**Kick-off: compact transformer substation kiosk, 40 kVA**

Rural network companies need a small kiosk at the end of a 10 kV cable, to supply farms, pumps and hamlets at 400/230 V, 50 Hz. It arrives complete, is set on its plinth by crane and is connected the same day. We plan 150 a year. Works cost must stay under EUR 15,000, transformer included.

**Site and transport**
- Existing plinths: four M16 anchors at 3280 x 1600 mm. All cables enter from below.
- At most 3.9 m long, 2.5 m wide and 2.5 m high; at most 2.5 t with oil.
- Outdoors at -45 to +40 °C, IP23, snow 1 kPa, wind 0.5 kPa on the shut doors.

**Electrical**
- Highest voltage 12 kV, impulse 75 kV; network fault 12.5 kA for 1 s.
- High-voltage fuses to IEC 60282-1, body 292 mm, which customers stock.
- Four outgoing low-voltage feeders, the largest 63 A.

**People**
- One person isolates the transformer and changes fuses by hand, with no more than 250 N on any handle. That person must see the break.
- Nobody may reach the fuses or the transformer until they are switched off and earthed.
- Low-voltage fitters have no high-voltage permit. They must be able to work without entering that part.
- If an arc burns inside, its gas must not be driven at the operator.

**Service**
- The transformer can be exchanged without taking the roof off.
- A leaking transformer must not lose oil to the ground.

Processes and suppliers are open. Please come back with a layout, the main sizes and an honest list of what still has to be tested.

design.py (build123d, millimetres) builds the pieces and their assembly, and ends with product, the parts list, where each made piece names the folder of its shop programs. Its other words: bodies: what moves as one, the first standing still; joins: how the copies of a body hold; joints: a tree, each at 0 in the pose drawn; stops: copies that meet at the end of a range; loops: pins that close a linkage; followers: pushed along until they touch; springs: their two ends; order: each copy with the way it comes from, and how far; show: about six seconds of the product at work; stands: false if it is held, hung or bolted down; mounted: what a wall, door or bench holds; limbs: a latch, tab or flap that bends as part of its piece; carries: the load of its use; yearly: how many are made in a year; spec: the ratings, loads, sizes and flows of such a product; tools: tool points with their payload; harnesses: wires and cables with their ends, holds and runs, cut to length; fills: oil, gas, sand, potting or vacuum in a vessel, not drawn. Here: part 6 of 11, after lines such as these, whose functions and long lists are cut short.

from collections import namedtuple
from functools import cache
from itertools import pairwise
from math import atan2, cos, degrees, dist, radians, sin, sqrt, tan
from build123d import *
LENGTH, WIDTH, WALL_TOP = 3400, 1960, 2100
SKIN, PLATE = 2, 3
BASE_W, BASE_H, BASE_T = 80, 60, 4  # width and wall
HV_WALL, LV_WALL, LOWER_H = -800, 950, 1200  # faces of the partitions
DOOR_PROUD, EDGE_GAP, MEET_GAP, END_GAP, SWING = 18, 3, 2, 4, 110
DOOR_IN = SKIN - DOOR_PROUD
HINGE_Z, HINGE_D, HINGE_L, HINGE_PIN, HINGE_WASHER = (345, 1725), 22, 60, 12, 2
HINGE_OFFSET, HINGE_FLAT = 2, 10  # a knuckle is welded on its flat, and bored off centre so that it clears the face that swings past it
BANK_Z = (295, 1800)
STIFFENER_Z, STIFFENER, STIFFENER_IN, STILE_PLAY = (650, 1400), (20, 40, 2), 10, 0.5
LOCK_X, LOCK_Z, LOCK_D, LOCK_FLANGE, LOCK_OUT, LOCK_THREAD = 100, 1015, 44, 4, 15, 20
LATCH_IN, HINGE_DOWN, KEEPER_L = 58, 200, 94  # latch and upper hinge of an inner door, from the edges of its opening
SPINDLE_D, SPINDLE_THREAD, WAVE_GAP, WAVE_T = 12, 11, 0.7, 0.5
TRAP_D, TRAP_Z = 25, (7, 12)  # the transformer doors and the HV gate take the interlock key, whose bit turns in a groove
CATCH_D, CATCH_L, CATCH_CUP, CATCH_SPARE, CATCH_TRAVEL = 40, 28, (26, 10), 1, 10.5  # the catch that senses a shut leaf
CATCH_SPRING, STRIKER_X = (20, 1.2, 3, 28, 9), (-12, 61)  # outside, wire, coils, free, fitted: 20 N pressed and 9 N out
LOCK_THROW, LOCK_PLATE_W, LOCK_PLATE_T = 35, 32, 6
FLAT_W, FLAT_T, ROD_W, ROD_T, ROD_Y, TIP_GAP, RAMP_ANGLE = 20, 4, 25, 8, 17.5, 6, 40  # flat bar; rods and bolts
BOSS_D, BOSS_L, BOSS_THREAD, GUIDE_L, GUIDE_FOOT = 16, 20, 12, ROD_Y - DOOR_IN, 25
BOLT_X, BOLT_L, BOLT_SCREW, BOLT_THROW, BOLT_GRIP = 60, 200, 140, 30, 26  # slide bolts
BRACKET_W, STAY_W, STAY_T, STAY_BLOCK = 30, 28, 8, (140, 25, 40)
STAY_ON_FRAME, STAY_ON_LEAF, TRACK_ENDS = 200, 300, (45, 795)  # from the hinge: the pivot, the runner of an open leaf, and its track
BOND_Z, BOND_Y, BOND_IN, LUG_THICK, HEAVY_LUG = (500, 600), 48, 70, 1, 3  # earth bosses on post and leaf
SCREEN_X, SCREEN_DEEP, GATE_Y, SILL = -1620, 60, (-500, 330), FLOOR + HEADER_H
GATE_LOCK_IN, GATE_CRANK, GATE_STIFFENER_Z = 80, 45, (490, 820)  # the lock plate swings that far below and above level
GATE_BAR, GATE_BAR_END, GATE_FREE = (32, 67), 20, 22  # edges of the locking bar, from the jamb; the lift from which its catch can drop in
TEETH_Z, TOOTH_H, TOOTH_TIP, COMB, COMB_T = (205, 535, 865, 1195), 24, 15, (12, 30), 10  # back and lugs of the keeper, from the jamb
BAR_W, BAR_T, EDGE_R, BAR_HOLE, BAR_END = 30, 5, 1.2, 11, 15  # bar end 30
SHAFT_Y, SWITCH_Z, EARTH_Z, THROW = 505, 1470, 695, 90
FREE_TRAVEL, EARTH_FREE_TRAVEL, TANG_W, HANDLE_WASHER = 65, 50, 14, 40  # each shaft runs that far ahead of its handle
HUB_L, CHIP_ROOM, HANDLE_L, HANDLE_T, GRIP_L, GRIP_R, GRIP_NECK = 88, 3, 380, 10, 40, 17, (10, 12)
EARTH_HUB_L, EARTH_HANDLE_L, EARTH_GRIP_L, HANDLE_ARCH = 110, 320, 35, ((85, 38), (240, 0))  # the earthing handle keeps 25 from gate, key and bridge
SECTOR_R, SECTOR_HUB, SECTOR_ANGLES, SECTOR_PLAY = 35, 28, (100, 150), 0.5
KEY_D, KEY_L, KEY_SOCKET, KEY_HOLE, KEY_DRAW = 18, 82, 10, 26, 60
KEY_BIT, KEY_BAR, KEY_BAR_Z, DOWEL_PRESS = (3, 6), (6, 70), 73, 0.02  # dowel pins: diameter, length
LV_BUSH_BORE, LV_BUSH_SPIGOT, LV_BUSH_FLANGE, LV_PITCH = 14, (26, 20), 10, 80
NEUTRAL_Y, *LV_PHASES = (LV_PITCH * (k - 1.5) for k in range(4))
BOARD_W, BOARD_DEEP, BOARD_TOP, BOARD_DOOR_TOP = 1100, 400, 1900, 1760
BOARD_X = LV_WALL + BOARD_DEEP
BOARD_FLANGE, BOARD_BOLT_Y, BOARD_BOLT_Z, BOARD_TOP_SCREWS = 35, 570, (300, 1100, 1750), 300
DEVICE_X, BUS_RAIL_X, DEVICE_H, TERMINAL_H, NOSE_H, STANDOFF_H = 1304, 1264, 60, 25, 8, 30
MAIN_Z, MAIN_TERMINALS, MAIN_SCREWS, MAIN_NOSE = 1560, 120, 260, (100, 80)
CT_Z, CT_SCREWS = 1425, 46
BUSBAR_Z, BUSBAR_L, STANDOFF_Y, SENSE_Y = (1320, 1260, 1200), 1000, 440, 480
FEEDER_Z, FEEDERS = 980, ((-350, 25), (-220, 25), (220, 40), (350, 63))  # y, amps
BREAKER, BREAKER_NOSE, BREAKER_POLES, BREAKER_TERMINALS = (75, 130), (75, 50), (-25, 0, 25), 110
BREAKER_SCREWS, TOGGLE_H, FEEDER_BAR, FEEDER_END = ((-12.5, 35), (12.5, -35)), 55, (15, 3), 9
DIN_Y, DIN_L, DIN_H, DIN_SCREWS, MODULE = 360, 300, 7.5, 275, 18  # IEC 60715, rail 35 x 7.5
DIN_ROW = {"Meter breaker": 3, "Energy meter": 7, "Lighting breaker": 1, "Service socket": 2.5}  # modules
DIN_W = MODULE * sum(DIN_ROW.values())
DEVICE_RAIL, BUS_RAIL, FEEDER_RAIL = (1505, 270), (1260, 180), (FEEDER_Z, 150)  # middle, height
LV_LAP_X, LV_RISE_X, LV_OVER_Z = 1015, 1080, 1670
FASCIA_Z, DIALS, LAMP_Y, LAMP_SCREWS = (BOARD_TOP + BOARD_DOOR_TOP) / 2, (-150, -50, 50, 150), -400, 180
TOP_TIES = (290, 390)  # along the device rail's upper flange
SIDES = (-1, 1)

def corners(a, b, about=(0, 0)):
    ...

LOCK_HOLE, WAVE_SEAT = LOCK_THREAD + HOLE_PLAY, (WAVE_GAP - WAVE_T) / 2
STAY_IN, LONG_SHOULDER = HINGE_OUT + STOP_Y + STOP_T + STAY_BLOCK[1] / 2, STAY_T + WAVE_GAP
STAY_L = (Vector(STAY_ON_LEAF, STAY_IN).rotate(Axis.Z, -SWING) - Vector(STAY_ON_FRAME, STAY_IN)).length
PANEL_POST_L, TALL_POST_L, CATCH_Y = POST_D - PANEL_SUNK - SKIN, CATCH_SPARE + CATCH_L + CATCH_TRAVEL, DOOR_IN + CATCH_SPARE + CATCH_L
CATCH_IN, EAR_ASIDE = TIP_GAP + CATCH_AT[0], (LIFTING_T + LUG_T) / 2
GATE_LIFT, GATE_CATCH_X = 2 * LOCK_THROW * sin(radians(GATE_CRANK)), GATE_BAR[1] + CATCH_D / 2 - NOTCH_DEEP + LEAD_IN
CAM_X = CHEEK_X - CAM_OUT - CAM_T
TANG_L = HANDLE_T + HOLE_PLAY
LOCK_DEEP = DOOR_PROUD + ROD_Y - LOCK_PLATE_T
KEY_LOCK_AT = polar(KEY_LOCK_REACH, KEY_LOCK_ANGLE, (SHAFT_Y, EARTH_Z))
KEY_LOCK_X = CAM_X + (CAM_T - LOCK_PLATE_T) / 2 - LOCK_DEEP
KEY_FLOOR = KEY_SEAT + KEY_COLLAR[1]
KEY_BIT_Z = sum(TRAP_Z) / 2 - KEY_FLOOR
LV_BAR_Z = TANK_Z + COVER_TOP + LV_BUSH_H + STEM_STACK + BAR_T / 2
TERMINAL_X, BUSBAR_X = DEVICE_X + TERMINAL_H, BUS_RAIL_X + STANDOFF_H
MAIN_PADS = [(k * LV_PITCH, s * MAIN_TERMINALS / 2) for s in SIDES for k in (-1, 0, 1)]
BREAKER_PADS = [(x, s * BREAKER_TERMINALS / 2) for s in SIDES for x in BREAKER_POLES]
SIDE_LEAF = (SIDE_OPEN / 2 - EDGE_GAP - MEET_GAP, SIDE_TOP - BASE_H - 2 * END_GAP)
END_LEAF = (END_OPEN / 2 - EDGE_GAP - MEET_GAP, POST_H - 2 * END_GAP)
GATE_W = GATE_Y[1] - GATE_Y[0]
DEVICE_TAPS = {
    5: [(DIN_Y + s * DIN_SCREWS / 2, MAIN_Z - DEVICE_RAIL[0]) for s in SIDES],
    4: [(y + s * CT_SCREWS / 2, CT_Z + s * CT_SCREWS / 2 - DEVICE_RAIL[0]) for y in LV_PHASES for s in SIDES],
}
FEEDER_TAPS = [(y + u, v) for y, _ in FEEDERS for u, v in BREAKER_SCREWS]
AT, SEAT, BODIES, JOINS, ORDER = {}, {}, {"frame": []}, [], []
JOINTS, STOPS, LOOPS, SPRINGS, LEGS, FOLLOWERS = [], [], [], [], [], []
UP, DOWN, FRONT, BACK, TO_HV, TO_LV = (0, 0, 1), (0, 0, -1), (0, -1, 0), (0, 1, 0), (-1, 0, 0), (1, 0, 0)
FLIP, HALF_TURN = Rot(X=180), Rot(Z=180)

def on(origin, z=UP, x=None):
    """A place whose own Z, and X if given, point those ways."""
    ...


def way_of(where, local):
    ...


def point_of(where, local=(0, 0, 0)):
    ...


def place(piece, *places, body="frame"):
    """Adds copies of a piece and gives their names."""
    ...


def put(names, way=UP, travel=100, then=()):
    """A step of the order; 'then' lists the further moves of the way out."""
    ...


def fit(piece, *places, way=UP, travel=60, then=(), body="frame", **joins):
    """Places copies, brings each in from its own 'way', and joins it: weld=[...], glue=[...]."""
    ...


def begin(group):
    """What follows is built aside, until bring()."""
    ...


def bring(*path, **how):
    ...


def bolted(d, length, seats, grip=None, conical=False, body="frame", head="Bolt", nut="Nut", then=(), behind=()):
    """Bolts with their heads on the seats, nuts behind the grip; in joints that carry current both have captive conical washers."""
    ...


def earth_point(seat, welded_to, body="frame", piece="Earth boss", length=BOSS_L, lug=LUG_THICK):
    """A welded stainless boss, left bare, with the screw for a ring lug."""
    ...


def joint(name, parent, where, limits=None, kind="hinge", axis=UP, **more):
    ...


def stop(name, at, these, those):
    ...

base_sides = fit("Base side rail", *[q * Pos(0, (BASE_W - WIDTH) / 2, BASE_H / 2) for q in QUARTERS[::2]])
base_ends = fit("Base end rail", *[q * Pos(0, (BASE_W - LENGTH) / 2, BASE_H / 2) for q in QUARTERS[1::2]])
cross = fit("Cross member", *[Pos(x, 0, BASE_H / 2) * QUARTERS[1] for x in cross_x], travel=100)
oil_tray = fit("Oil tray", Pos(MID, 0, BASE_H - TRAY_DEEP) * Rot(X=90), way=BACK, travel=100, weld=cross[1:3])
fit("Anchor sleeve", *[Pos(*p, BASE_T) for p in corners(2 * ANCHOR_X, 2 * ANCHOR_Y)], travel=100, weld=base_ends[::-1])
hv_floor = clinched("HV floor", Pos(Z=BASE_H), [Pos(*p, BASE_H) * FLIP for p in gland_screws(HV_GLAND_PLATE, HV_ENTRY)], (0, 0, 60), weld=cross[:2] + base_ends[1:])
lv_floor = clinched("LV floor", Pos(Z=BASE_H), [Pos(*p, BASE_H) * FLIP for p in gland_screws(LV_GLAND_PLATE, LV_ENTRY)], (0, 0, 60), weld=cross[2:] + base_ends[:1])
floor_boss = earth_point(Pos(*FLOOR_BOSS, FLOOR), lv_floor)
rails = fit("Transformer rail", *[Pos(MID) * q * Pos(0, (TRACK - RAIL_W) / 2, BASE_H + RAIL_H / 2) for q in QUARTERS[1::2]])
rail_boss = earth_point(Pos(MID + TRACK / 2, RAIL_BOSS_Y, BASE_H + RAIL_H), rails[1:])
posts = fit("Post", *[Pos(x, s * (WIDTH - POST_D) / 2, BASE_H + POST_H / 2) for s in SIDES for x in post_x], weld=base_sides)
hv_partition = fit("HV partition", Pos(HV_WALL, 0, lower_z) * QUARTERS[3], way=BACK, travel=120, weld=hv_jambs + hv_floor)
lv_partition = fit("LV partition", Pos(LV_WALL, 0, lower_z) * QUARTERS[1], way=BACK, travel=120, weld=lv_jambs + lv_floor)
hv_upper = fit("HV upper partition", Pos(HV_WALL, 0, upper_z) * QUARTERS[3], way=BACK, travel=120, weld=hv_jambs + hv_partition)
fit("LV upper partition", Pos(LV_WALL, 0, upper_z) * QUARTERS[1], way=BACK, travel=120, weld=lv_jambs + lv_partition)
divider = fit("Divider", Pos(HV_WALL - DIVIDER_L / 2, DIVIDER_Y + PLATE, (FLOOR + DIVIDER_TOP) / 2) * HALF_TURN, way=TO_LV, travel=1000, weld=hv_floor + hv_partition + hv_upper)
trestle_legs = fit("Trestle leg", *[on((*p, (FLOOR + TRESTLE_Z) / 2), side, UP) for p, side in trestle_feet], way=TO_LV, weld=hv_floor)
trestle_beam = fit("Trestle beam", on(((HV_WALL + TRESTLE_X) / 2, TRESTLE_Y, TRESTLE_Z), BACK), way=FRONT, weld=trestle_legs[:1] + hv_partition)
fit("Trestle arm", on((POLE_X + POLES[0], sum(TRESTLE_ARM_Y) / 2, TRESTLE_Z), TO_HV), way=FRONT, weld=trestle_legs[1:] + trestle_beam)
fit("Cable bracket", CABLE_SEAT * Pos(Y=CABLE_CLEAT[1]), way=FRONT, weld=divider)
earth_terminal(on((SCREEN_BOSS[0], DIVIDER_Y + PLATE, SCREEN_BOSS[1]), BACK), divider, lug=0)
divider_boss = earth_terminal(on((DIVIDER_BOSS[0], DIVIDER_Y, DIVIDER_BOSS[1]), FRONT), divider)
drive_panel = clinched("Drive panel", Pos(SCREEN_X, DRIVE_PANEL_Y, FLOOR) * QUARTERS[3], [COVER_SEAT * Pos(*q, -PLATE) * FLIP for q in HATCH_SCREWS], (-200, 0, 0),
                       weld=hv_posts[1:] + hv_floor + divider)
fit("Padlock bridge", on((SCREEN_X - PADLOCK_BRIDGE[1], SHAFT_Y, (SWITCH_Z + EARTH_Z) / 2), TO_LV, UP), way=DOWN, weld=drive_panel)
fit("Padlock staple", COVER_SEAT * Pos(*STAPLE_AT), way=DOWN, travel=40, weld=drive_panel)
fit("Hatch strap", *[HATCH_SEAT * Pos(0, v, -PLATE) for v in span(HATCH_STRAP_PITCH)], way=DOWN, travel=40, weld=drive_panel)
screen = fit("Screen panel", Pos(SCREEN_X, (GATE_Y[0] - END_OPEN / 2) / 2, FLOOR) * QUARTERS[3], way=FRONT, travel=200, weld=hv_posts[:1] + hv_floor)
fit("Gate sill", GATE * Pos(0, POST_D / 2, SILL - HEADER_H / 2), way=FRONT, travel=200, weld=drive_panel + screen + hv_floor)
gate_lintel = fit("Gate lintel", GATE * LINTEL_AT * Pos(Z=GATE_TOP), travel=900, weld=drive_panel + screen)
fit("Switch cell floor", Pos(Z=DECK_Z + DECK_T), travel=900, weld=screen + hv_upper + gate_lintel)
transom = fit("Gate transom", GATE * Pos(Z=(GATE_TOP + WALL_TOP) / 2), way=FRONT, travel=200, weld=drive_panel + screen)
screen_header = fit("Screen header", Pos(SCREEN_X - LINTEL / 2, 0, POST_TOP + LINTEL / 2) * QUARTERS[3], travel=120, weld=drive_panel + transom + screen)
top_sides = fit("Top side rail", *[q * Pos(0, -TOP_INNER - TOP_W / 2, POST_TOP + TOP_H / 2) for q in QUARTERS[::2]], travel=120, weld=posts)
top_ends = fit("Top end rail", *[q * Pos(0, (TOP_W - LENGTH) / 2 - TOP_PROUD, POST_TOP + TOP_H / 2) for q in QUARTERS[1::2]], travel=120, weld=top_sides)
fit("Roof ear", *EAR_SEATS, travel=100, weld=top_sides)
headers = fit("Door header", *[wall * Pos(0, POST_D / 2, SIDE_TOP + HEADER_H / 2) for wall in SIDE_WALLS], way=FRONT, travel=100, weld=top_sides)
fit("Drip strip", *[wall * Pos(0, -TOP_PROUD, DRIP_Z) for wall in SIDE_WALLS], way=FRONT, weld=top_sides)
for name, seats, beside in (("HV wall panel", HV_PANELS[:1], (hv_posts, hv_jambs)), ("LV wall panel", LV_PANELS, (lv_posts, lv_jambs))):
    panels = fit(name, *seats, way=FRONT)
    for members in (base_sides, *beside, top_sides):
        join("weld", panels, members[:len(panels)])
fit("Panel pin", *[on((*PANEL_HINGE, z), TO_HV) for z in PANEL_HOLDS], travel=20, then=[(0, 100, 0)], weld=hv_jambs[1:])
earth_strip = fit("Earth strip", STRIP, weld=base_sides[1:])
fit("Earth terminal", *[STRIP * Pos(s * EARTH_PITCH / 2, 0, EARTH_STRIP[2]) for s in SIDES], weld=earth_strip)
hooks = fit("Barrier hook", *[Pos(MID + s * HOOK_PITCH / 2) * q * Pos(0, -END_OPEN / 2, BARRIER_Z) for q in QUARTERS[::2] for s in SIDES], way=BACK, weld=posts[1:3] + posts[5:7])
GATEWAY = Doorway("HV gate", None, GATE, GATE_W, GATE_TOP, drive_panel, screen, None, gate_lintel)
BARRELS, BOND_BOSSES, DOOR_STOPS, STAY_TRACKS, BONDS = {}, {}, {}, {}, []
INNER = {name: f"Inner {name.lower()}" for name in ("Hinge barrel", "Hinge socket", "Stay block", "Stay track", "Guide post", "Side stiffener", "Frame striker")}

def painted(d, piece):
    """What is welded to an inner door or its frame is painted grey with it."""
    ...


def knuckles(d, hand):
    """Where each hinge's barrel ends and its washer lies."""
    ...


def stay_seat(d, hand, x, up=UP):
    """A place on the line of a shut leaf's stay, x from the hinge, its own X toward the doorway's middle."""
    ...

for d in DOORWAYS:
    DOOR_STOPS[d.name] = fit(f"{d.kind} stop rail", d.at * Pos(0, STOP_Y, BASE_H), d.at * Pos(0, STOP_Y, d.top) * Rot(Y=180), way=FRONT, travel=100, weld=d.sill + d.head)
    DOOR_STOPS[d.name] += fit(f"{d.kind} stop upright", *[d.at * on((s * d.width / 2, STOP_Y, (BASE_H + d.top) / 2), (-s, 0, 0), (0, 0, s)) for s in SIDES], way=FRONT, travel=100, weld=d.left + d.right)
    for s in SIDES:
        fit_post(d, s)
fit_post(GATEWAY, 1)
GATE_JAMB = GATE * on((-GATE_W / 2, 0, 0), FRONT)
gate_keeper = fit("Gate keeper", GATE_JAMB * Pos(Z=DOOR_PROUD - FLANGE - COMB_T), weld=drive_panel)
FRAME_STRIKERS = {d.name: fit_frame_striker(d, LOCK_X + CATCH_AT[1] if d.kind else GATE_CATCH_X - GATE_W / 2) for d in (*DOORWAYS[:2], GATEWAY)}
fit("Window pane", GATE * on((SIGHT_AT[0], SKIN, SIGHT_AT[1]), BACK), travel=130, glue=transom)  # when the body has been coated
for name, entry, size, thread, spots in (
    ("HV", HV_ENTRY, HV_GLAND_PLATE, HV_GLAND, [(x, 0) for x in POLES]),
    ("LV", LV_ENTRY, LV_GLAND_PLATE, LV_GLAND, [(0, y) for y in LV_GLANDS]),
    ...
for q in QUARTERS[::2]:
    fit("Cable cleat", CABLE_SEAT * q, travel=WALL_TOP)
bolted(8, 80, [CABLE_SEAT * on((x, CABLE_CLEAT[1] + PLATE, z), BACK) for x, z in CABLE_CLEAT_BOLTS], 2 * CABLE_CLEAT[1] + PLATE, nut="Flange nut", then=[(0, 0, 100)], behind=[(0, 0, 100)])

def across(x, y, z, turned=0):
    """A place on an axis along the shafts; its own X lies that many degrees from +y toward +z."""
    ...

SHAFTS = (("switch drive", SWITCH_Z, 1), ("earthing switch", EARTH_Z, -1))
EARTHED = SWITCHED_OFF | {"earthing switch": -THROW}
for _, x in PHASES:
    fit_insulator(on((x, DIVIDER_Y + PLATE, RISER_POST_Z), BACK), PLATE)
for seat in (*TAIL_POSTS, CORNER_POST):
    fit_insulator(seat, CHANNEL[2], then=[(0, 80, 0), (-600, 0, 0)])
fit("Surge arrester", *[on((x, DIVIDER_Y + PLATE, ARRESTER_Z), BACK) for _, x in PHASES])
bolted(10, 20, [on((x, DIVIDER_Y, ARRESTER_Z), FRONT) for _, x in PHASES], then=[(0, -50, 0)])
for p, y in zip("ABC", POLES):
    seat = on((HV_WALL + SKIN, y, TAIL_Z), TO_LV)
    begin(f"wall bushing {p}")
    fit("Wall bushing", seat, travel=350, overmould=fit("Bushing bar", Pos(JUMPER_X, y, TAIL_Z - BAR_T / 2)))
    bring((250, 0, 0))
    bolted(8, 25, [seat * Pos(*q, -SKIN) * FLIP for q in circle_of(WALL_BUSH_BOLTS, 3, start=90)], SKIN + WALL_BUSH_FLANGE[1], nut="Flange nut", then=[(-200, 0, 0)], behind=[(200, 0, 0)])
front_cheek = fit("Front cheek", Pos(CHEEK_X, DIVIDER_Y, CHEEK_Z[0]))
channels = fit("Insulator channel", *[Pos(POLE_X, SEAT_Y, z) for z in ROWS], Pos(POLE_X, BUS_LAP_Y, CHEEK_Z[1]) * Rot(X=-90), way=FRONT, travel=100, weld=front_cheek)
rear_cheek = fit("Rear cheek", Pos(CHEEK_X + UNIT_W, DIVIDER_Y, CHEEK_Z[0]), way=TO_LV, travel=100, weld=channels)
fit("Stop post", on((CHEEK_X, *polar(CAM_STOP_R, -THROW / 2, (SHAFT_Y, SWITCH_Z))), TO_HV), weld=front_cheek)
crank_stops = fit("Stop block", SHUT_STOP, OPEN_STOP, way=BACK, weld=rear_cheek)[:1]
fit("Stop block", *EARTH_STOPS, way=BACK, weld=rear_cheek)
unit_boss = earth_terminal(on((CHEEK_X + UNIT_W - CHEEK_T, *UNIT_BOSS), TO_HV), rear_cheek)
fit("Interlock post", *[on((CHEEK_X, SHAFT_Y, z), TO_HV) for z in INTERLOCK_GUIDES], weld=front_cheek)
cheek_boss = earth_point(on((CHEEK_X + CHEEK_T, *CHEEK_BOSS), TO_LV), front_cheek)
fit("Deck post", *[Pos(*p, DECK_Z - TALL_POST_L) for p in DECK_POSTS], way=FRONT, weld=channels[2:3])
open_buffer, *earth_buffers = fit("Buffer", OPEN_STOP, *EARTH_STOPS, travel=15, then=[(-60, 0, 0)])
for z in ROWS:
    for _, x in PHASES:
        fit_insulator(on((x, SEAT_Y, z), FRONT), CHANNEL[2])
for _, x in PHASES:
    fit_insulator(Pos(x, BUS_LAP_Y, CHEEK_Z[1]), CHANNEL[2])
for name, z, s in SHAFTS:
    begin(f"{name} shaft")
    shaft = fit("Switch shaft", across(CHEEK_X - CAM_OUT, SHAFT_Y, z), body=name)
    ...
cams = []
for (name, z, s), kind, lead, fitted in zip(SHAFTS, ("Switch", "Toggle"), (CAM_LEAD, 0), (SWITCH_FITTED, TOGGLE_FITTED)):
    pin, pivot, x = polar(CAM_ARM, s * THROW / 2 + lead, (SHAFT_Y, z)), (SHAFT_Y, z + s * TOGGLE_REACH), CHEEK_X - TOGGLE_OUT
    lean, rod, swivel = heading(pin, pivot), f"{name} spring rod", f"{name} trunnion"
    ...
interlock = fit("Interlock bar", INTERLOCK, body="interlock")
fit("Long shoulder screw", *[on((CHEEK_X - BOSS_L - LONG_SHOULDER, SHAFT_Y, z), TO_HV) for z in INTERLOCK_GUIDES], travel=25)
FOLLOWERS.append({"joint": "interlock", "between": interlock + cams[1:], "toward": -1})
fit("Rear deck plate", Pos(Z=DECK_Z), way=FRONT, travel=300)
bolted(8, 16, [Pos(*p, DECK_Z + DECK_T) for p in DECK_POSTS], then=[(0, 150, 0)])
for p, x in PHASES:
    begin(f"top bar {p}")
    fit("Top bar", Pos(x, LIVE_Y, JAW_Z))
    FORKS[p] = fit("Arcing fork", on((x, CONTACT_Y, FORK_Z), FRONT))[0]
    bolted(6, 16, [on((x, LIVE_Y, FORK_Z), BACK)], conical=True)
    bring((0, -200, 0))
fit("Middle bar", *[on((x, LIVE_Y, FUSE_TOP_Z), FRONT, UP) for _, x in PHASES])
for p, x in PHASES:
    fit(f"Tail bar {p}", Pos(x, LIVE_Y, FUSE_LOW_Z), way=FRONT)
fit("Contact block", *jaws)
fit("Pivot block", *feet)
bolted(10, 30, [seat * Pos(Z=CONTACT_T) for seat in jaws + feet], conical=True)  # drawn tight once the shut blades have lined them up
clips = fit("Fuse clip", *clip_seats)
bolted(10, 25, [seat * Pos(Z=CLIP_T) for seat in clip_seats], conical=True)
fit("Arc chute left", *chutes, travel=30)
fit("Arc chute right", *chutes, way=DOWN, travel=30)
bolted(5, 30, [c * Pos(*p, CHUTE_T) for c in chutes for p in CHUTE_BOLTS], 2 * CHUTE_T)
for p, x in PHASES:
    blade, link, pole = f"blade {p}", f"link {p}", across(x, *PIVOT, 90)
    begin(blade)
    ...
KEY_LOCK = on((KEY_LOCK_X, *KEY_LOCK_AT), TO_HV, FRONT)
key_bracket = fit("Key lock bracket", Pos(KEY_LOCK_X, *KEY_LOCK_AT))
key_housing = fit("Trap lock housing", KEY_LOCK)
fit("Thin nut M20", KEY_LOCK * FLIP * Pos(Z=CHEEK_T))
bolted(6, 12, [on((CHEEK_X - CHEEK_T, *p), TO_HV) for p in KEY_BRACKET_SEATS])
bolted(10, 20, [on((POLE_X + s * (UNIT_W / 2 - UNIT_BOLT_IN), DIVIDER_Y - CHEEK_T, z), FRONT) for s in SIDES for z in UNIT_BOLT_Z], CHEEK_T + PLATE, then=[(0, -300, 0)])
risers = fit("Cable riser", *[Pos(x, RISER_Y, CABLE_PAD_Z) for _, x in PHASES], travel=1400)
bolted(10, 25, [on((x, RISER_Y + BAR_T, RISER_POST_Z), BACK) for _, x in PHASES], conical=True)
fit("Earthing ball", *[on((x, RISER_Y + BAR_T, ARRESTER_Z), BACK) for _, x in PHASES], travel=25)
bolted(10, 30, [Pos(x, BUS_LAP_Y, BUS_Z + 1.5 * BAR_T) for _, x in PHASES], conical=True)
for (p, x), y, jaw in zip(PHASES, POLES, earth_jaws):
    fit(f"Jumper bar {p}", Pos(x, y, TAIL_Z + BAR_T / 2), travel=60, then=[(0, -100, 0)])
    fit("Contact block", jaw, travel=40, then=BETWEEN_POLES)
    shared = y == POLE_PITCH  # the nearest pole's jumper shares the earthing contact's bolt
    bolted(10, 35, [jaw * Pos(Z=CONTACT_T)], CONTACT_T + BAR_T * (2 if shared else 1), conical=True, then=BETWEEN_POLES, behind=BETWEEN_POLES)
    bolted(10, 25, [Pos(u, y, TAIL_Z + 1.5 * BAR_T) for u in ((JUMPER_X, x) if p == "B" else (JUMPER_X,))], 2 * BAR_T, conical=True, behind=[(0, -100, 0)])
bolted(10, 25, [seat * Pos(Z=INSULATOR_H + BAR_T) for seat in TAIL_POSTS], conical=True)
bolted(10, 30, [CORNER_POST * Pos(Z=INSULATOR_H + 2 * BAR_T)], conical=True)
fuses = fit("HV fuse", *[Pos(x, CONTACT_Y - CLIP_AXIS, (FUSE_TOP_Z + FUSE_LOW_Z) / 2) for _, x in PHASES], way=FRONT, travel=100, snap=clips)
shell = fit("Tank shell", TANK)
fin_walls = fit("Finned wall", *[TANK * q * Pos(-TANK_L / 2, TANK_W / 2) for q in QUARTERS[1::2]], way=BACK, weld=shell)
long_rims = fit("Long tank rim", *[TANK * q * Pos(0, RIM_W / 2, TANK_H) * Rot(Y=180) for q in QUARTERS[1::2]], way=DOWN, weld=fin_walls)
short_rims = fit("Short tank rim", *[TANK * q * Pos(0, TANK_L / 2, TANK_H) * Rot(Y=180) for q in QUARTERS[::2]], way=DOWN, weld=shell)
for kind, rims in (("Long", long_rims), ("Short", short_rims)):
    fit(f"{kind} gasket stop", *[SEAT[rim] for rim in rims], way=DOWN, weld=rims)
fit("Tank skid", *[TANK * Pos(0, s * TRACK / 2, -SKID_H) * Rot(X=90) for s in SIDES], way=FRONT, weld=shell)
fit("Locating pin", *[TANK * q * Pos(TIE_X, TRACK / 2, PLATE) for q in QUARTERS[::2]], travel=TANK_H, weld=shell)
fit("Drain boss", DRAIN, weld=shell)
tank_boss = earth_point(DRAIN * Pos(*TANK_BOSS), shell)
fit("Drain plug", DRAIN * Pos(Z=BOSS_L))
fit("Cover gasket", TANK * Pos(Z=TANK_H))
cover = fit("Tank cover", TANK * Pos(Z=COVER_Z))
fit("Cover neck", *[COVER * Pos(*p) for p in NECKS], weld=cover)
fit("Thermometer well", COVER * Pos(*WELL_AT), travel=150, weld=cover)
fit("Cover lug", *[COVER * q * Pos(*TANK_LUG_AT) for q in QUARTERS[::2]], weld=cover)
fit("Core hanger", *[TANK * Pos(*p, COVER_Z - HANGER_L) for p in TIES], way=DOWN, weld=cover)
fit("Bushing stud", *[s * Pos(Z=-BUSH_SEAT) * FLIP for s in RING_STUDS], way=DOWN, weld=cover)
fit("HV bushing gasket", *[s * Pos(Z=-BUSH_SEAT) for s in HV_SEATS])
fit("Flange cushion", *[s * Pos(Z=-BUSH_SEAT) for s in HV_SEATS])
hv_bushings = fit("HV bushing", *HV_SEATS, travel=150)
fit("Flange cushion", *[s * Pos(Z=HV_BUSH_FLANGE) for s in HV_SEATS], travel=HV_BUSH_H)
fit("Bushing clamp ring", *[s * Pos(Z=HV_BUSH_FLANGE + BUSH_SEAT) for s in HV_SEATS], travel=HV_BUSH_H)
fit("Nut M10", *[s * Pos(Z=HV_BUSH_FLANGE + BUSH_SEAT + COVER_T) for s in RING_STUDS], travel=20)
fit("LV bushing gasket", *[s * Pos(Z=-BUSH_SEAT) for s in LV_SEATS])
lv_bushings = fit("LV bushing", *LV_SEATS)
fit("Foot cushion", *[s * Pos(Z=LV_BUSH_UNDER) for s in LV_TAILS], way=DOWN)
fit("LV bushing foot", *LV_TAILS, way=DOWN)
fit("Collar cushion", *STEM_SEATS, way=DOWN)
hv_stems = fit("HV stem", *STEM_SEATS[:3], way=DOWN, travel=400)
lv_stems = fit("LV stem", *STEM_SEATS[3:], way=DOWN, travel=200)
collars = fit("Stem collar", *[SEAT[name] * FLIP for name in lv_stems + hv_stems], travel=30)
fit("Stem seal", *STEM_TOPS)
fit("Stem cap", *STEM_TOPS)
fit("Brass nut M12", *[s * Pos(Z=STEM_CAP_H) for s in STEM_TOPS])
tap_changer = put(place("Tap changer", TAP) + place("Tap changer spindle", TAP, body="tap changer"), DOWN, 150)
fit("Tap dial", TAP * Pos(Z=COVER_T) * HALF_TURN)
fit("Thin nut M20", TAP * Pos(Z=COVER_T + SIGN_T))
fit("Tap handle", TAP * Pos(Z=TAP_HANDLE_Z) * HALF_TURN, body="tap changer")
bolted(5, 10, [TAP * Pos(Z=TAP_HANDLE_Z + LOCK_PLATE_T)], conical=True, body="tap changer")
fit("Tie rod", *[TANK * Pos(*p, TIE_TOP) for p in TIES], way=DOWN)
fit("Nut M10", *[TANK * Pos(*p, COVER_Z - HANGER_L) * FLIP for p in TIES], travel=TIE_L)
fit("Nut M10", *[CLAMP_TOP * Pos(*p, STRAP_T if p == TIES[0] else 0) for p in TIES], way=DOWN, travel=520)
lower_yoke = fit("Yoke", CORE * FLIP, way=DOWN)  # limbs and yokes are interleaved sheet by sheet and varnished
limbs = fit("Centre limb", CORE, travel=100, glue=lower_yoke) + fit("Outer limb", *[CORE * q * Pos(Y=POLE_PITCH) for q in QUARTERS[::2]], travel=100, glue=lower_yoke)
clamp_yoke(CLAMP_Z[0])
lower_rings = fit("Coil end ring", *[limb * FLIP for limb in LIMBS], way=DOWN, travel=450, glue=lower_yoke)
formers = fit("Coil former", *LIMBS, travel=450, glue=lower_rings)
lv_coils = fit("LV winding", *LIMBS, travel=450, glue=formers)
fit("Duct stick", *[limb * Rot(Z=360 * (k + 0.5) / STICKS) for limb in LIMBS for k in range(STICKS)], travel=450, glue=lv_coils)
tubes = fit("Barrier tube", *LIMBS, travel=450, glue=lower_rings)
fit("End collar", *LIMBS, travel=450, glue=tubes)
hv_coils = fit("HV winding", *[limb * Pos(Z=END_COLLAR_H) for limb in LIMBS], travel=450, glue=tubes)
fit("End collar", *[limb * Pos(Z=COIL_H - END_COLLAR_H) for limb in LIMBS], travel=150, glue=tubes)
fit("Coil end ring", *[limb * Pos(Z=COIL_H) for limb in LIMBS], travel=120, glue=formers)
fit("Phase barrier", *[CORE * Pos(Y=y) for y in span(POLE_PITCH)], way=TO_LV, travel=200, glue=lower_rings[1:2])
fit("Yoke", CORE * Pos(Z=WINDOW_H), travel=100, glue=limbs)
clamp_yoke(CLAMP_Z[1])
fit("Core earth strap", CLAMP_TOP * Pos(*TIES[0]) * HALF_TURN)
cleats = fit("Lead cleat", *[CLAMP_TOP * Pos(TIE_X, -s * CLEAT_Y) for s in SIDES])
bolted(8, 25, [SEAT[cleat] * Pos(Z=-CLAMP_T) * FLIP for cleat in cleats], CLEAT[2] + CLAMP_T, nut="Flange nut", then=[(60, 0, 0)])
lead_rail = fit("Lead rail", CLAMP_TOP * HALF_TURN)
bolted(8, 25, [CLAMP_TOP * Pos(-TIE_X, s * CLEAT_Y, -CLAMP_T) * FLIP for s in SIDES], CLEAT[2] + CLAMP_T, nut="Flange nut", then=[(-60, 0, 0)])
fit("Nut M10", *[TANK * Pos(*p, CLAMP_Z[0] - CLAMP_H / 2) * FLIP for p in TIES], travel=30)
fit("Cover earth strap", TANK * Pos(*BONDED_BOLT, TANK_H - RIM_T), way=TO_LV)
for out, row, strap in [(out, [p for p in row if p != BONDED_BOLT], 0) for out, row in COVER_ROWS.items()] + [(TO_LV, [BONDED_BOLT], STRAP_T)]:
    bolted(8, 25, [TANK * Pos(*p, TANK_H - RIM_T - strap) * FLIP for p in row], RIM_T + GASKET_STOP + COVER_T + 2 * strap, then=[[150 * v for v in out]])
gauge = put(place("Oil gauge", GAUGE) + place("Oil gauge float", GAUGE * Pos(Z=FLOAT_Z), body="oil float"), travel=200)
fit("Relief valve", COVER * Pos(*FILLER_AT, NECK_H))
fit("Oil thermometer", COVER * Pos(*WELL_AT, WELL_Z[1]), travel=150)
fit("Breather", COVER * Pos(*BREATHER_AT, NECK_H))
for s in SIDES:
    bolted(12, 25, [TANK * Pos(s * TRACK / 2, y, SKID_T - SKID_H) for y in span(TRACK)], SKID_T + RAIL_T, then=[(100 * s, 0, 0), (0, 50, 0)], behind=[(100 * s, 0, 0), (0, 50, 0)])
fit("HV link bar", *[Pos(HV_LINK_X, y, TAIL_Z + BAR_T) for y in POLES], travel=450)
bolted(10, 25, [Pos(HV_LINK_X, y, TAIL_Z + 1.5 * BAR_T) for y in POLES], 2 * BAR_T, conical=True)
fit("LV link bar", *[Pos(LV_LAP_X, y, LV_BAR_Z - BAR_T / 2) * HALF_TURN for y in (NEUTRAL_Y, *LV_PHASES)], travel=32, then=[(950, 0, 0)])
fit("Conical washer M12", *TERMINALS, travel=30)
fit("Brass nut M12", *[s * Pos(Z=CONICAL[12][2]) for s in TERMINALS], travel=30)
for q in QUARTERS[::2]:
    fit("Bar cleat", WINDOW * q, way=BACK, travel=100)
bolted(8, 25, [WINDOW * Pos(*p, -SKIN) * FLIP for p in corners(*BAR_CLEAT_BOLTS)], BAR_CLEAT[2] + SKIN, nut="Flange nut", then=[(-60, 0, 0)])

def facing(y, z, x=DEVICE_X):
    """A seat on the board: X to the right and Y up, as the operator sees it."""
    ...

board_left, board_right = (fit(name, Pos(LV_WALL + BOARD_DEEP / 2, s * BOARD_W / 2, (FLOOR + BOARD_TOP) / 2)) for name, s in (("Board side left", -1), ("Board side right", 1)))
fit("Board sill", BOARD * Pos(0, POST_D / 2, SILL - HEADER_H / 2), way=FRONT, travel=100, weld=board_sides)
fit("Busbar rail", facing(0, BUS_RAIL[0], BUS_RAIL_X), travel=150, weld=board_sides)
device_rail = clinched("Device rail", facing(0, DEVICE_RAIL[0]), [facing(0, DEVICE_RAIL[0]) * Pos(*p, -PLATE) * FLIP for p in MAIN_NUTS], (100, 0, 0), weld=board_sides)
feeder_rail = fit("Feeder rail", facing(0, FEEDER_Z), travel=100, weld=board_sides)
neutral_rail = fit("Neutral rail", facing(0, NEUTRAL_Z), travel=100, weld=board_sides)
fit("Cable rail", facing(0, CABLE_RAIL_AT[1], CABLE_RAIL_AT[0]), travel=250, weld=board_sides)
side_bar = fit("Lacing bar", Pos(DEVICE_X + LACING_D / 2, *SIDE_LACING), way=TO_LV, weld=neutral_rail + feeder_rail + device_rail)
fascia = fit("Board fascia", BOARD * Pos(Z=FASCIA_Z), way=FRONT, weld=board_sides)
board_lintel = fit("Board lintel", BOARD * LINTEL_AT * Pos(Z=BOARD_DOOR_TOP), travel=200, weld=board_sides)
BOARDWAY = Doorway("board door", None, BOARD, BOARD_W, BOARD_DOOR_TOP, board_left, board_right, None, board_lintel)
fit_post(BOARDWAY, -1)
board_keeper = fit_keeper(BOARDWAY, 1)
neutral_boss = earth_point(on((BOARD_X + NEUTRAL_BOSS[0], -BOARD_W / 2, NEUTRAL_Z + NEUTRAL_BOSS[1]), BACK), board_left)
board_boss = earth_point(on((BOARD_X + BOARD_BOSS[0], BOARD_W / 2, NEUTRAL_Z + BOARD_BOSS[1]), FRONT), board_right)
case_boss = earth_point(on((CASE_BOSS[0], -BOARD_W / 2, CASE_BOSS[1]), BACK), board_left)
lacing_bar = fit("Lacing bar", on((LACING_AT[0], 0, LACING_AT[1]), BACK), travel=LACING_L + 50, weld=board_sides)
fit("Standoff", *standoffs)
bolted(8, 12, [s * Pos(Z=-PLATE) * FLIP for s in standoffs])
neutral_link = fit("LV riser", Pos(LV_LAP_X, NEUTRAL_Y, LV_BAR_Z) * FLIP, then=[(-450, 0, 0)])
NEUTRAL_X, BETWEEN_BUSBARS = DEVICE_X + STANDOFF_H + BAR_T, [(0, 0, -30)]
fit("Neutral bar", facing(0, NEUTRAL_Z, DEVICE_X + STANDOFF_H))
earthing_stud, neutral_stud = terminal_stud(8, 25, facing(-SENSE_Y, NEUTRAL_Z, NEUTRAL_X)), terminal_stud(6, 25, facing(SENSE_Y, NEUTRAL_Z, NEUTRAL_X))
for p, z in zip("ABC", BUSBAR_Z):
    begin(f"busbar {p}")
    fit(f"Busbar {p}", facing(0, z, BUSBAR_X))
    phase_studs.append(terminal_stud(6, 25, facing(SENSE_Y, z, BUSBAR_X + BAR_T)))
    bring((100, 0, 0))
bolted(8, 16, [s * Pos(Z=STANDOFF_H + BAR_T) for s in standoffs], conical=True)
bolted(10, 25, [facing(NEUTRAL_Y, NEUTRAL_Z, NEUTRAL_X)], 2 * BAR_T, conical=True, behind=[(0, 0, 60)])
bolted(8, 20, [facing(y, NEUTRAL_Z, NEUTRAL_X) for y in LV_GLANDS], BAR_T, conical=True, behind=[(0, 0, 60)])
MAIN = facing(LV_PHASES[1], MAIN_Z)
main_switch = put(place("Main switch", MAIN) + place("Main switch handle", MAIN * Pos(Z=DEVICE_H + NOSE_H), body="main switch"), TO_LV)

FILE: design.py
joint("main switch", "frame", MAIN * Pos(Z=DEVICE_H), (0, 90), holds_by=main_switch)
bolted(6, 12, [MAIN * Pos(s * MAIN_SCREWS / 2, 0, 4) for s in SIDES])
lv_risers = fit("LV riser", *[Pos(LV_LAP_X, y, LV_BAR_Z) for y in LV_PHASES], travel=50, then=[(-450, 0, 0)])
cts = fit("Current transformer", *[facing(y, CT_Z) for y in LV_PHASES])
bolted(4, 10, [facing(y, DEVICE_RAIL[0] + v, DEVICE_X + 4) for y, v in DEVICE_TAPS[4]], head="Screw")
for p, y, z in zip("ABC", LV_PHASES, BUSBAR_Z):
    fit(f"Dropper bar {p}", Pos(BUSBAR_X + BAR_T, y, z), way=DOWN, travel=110, then=[(100, 0, 0)])
bolted(10, 20, [MAIN * Pos(*p, TERMINAL_H + BAR_T) for p in MAIN_PADS], conical=True)
bolted(10, 25, [facing(y, z, BUSBAR_X + 2 * BAR_T) for y, z in zip(LV_PHASES, BUSBAR_Z)], 2 * BAR_T, conical=True, behind=BETWEEN_BUSBARS)
for k, (y, amps) in enumerate(FEEDERS, 1):
    pivot = facing(y, FEEDER_Z, DEVICE_X + TOGGLE_H)
    breaker = put(place(f"Breaker {amps} A", facing(y, FEEDER_Z)) + place(f"Breaker {amps} A toggle", pivot * Rot(X=-15), body=f"feeder {k}"), TO_LV)
    joint(f"feeder {k}", "frame", pivot, (0, 30), axis=TO_LV, holds_by=breaker)
bolted(4, 30, [facing(y, FEEDER_Z + v, TERMINAL_X) for y, v in FEEDER_TAPS], head="Screw")
for p, u, z in zip("ABC", BREAKER_POLES, BUSBAR_Z):
    fit(f"Feeder bar {p}", *[Pos(BUSBAR_X + BAR_T, y + u, z) for y, _ in FEEDERS], way=TO_LV, travel=100)
    bolted(6, 20, [facing(y + u, z, BUSBAR_X + BAR_T + FEEDER_BAR[1]) for y, _ in FEEDERS], BAR_T + FEEDER_BAR[1], conical=True, behind=[(0, 0, 30)])
bolted(6, 16, [facing(y + u, FEEDER_Z + v, TERMINAL_X + FEEDER_BAR[1]) for y, _ in FEEDERS for u, v in BREAKER_PADS[3:]], conical=True, head="Screw")
din_rail = fit("DIN rail", facing(DIN_Y, MAIN_Z))
bolted(5, 8, [facing(y, MAIN_Z, DEVICE_X + 1) for y, _ in DEVICE_TAPS[5]], head="Screw")
DIN_AT, edge = {}, DIN_Y - DIN_W / 2
for name, modules in DIN_ROW.items():
    DIN_AT[name], edge = edge + modules * MODULE / 2, edge + modules * MODULE
    fit(name, facing(DIN_AT[name], MAIN_Z, DEVICE_X + DIN_H), snap=din_rail)
TIE_MOUNTS = {  # seat, with X along the bundle, and the bundle's radius
    "side8": (on((BOARD_X - 25, BOARD_W / 2, 1395), FRONT, UP), 7),
    **{f"under{k}": (facing(y + 52, CT_Z - 40) * HALF_TURN, 5) for k, y in enumerate(LV_PHASES, 1)},
    **{f"top{k}": (on((DEVICE_X - 15.5, y, DEVICE_RAIL[0] + DEVICE_RAIL[1] / 2), UP, BACK), 6) for k, y in enumerate(TOP_TIES, 1)},
}
tie_mounts = [fit("Tie mount", seat, travel=30, glue=board_right if key.startswith("side") else device_rail)[0] for key, (seat, _) in TIE_MOUNTS.items()]
ammeters = fit("Ammeter", *[facing(y, FASCIA_Z, BOARD_X) for y in DIALS[:3]], snap=fascia)
voltmeter = fit("Voltmeter", facing(DIALS[3], FASCIA_Z, BOARD_X), snap=fascia)
lamp = fit("Bulkhead lamp", facing(LAMP_Y, FASCIA_Z, BOARD_X))
fit("Tapping screw", *[facing(LAMP_Y + s * LAMP_SCREWS / 2, FASCIA_Z, BOARD_X + 4) for s in SIDES], travel=20)
bring((100, 0, 0), (0, 0, 60), (800, 0, 0))
bolted(8, 16, [facing(s * BOARD_BOLT_Y, z, LV_WALL - SKIN) * FLIP for s in SIDES for z in BOARD_BOLT_Z], then=[(-60, 0, 0)])
for s in SIDES:
    fit("Nut M8", *[facing(s * BOARD_BOLT_Y, z, LV_WALL + SKIN) for z in BOARD_BOLT_Z], travel=30, then=[(0, 60 * s, 0)])
bolted(10, 25, [SEAT[riser] * Pos(Z=1.5 * BAR_T) for riser in neutral_link + lv_risers], 2 * BAR_T, conical=True, then=[(0, LV_PITCH / 2, 0)], behind=[(0, LV_PITCH / 2, 0)])


# ---------------------------------------------------------------- Doors
def inside(d, x, z, y=DOOR_IN, up=UP):
    """A place behind a leaf, its own Z inward and its X up or down."""
    return d.at * on((x, y, z), BACK, up)


def moves(d, *steps):
    return [way_of(d.at, step) for step in steps]


def fit_leaf(d, hand, leaf, body, hinge_edge):
    """What is welded to every leaf: hinge sockets, stay track, earth boss."""
    seats = [k * Pos(Z=HINGE_WASHER) * Rot(Z=90 * hand) * Pos(Y=HINGE_OFFSET) for k in knuckles(d, hand)]
    fit(painted(d, "Hinge socket"), *seats, way=FRONT, body=body, weld=hinge_edge)
    track = Pos(Z=STAY_T / 2) * stay_seat(d, hand, STAY_ON_LEAF, (0, 0, -hand)) * Pos(Z=-STAY_T / 2)
    STAY_TRACKS[body] = fit(painted(d, "Stay track"), track, way=BACK, body=body, weld=leaf)
    boss = earth_point(inside(d, hand * (d.width / 2 - BOND_IN), BOND_Z[1]), leaf, body, "Earth post", TALL_POST_L)
    BONDS.append((body, d, hand, BOND_BOSSES[d.name, hand][0], boss[0]))


def fit_lock(d, x, leaf, body, name, turned):
    """The core of a quarter-turn lock, and the post that its plate meets at both ends of the turn."""
    face, plate_at = d.at * on((x, -DOOR_PROUD, LOCK_Z), FRONT), inside(d, x, LOCK_Z, ROD_Y - LOCK_PLATE_T) * Rot(Z=turned)
    aside = (LOCK_PLATE_W + BOSS_D) / 2
    post = fit(painted(d, "Guide post"), plate_at * Pos(aside, -aside, LOCK_PLATE_T - GUIDE_L), body=body, weld=leaf)
    kind = "Trap lock" if d.kind == "Side" or d is GATEWAY else "Lock"
    face *= Rot(Z=turned % 90)
    housing = fit(f"{kind} housing", face, body=body)
    fit("Thin nut M20", inside(d, x, LOCK_Z), body=body)
    fit(f"{kind} spindle", face * Rot(Z=90), body=name)  # code and notch line up when it is locked; unlocking traps the key
    washer = fit("Wave washer M12", plate_at * Pos(Z=WAVE_SEAT - WAVE_GAP), body=name)
    joint(name, body, plate_at, (0, 90), holds_by=washer + housing)
    return name, plate_at, post


def fit_catch(name, lock, seat, leaf, body, pressed_by, after):
    """Keeps a trapped-key lock undone, and its key in, as long as a leaf stands open."""
    fit("Catch post", seat, body=body, weld=leaf)
    spring = fit("Catch spring", seat * Pos(Z=SKIN), body=body)
    catch = fit("Door catch", seat * Pos(Z=CATCH_SPARE), body=name)
    screw = bolted(8, 12, [seat * Pos(Z=TALL_POST_L)], conical=True, body=body)
    joint(name, body, seat, (-CATCH_SPARE, CATCH_TRAVEL), "slide", after=after | {lock: 90, body: SWING})
    stop(name, -CATCH_SPARE, catch, leaf)
    stop(name, CATCH_TRAVEL, catch, screw)
    SPRINGS.append({"copy": spring[0], "from": [body, point_of(seat, (0, 0, SKIN))], "to": [name, point_of(seat, (0, 0, SKIN + CATCH_SPRING[-1]))]})
    FOLLOWERS.append({"joint": name, "between": catch + pressed_by, "toward": 1})


def fit_lock_plate(name, plate_at, post, across_by=0, reach=65):
    out = [(0, across_by, 100), way_of(plate_at, (0, 0, reach))]
    plate = fit("Lock plate", plate_at, travel=18, then=out, body=name)
    bolted(5, 10, [plate_at * Pos(Z=LOCK_PLATE_T)], conical=True, then=out, body=name)
    for end in (0, 90):
        stop(name, end, plate, post)

def hang(d, hand, leaf, body, shuts_on, after):
    """Offers the leaf up, pins its hinges and fits its stay."""
    bring(*moves(d, (0, -500, 0)))
    fit("Hinge washer", *knuckles(d, hand), way=FRONT, travel=30)
    fit("Hinge pin", *[k * Pos(Z=-HINGE_L) for k in knuckles(d, hand)], way=DOWN, travel=115, press=BARRELS[d.name, hand])
    stay, pivot = f"{body} stay", stay_seat(d, hand, STAY_ON_FRAME, DOWN)
    out = moves(d, (0, 36, 0), (-hand * 400, 0, 0)) if d.kind == "End" else moves(d, (0, 130, 0), (-hand * 100, 0, 0))
    if d.name == "HV":
        out += moves(d, (-hand * 400, 0, -60), (0, -300, 0))
    fit("Door stay", pivot, travel=20, then=out, body=stay)
    fit("Long shoulder screw", pivot * Pos(Z=LONG_SHOULDER), travel=20, then=out)
    runner = fit("Long shoulder screw", pivot * Pos(STAY_L, 0, -LONG_SHOULDER) * FLIP, travel=20, then=out, body=stay)
    joint(body, "frame", knuckles(d, hand)[0], (0, SWING), axis=(0, 0, hand), after=after)
    joint(stay, "frame", pivot)
    LOOPS.append({"between": [body, stay], "type": "slot", "at": point_of(pivot, (STAY_L, 0, -STAY_T / 2)), "axis": UP, "along": way_of(pivot, TO_LV)})
    stop(body, 0, leaf, shuts_on)
    stop(body, SWING, STAY_TRACKS[body], runner)


def begin_leaf(d, hand, body):
    width = (SIDE_LEAF if d.kind == "Side" else END_LEAF)[0]
    middle = d.at * Pos(hand * (MEET_GAP + width / 2), -DOOR_PROUD)
    begin(body)
    leaf = fit(f"{d.kind} leaf {'right' if hand > 0 else 'left'}", middle * Pos(Z=(BASE_H + d.top) / 2), body=body)
    fit(f"{d.kind} stiffener", *[middle * Pos(0, SKIN + STIFFENER[0] / 2, z) for z in STIFFENER_Z], way=BACK, body=body, weld=leaf)
    if d.kind == "Side":
        stiles = fit("Leaf stile", *[SEAT[leaf[0]] * Pos(s * hand * (width - PLATE) / 2) for s in SIDES], way=BACK, body=body, weld=leaf)
        fit("Vent mesh", *[middle * Pos(0, SKIN, z) for z in BANK_Z], way=BACK, body=body, weld=leaf)
    fit_leaf(d, hand, leaf, body, stiles[1:] if d.kind == "Side" else leaf)
    return leaf, middle


def opened(name):
    """Joint values at which both leaves of a doorway stand open."""
    return {f"{name} lock": 90, f"{name} right door": SWING, f"{name} lower bolt": BOLT_THROW, f"{name} upper bolt": BOLT_THROW, f"{name} left door": SWING}


def while_open(doors, steps):
    for k, step in enumerate(steps):
        later = {name for after in steps[k:] for name in after["put"]}
        step["aside"] = {name: [-WIDTH, -WIDTH, 0] for body, names in BODIES.items() if body.startswith(doors) for name in names if name not in later}


GATE_GUIDES = [inside(GATEWAY, (sum(GATE_BAR) - GATE_W) / 2, z) for z in TEETH_Z]


def fit_locking_bar(latch, plate_at):
    """It holds the gate's free edge at four points."""
    name, seat, pin, out = "HV gate bar", GATE_JAMB * Pos(Z=-ROD_Y - ROD_T), plate_at * Pos(LOCK_THROW), [(0, -120, 0), (-400, 0, 0)]
    first = len(ORDER)
    fit("Gate locking bar", seat, way=DOWN, travel=35, then=out, body=name)
    fit("Long shoulder screw", *[guide * Pos(Z=GUIDE_L + LONG_SHOULDER) for guide in GATE_GUIDES], travel=45, then=out, body=GATEWAY.name)
    fit("Long shoulder screw", pin * Pos(Z=LOCK_PLATE_T + LONG_SHOULDER), travel=45, then=out, body=latch)
    fit("Thin nut M8", pin * FLIP, travel=8, then=[(0, 0, -50), *out], body=latch)
    while_open(GATEWAY.name, ORDER[first:])
    joint(name, GATEWAY.name, GATE_GUIDES[1] * Pos(Z=GUIDE_L + ROD_T / 2), kind="slide", axis=TO_LV)
    LOOPS.append({"between": [name, latch], "type": "slot", "at": point_of(pin, (0, 0, LOCK_PLATE_T + ROD_T / 2)), "axis": TO_LV, "along": BACK})


for d, hand, piece, keeper, lock_in, turned, first in (
    (GATEWAY, 1, "HV gate", gate_keeper, GATE_LOCK_IN, -90 - GATE_CRANK, opened("HV") | EARTHED),
    (BOARDWAY, -1, "Board door", board_keeper, LATCH_IN, 90, opened("LV")),
):
    begin(d.name)
    leaf = fit(piece, d.at * Pos(0, -DOOR_PROUD, (SILL + d.top) / 2), body=d.name)
    fit_leaf(d, hand, leaf, d.name, leaf)
    latch = fit_lock(d, hand * (lock_in - d.width / 2), leaf, d.name, f"{d.name} latch", turned)
    if d is GATEWAY:
        fit(INNER["Side stiffener"], *[d.at * Pos(0, DOOR_IN + STIFFENER[0] / 2, z) for z in GATE_STIFFENER_Z], way=BACK, body=d.name, weld=leaf)
        fit("Gate block", *GATE_GUIDES, body=d.name, weld=leaf)
        fit_catch(f"{latch[0]} catch", latch[0], inside(d, GATE_CATCH_X - GATE_W / 2, d.top - CATCH_IN), leaf, d.name, FRAME_STRIKERS[d.name], first)
    hang(d, hand, leaf, d.name, keeper, {**first, f"{d.name} latch": 90})
    fit_lock_plate(*latch, -300 if d is GATEWAY else -30, 160)
    if d is GATEWAY:
        fit_locking_bar(*latch[:2])
BOARD_LID = Pos(LV_WALL + BOARD_DEEP / 2, 0, BOARD_TOP)
fit("Board top", BOARD_LID)
fit("Tapping screw", *[BOARD_LID * Pos(*p, SKIN) for p in corners(BOARD_TOP_SCREWS, 2 * BOARD_BOLT_Y)], travel=20)
# Let go, a handle falls onto its tang, and so shows the true position; the earthing handle lies across the gate until the earth is on
for (shaft, z, _), (name, pieces, hub_l, reach, free_travel, bolt_l) in zip(SHAFTS, (
    ("switch handle", ("Switch hub", "Switch arm", "Handle grip"), HUB_L, HANDLE_L, FREE_TRAVEL, 90),
    ("earthing handle", ("Handle hub", "Handle arm", "Earthing grip"), EARTH_HUB_L, EARTH_HANDLE_L, EARTH_FREE_TRAVEL, 110),
)):
    seat = on((CAM_X - hub_l, SHAFT_Y, z), TO_HV, FRONT)
    hub = fit(pieces[0], seat * FLIP, way=DOWN, travel=200, body=shaft)
    arm = fit(pieces[1], seat, travel=200, body=name)
    fit(pieces[2], seat * Pos(reach, 0, HANDLE_T), body=name)
    fit("Handle washer", seat * Pos(Z=TANG_L), body=shaft)
    bolted(10, bolt_l, [seat * Pos(Z=TANG_L + PLATE)], body=shaft)
    joint(name, shaft, seat, (-free_travel, 0), axis=DOWN, holds_by="hand")
    for end in (-free_travel, 0):
        stop(name, end, arm, hub)

# The one key to the HV gate and the transformer doors is trapped beside the earthing handle until it has locked the earth on.
KEY, SECTOR, OVER_CAM = KEY_LOCK * Pos(Z=KEY_FLOOR), across(KEY_LOCK_X + LOCK_DEEP, *KEY_LOCK_AT), [(0, 0, 80), (0, -150, 0)]
begin("key on its spindle")
key = fit("Interlock key", KEY, body="interlock key")
fit("Key bit", KEY * on((SECTOR_PLAY - TRAP_D / 2, 0, KEY_BIT_Z), TO_LV), way=DOWN, travel=20, body="interlock key", press=key)
fit("Key bar", KEY * on((-KEY_BAR[1] / 2, 0, KEY_BAR_Z), TO_LV), body="interlock key", press=key)
key_spindle = fit("Trap lock spindle", KEY_LOCK, way=DOWN, body="key lock")
bring((-150, 0, 0), turn={"at": point_of(KEY), "axis": TO_HV, "angle": 90})
key_washer = fit("Wave washer M12", SECTOR * Pos(Z=WAVE_SEAT - WAVE_GAP), travel=12, then=OVER_CAM, body="key lock")
locking_sector = fit("Locking sector", SECTOR, travel=12, then=OVER_CAM, body="key lock")
bolted(5, 10, [SECTOR * Pos(Z=LOCK_PLATE_T)], conical=True, then=OVER_CAM, body="key lock")
joint("key lock", "frame", KEY_LOCK, (0, 90), after=EARTHED, holds_by=key_washer + key_housing)
joint("interlock key", "key lock", KEY, (0, KEY_DRAW), "slide", after=opened("HV") | EARTHED | {"key lock": 90}, comes_out=True)
stop("key lock", 0, locking_sector, key_bracket)
stop("key lock", 90, locking_sector, cams[1:])
stop("interlock key", 0, key, key_spindle)
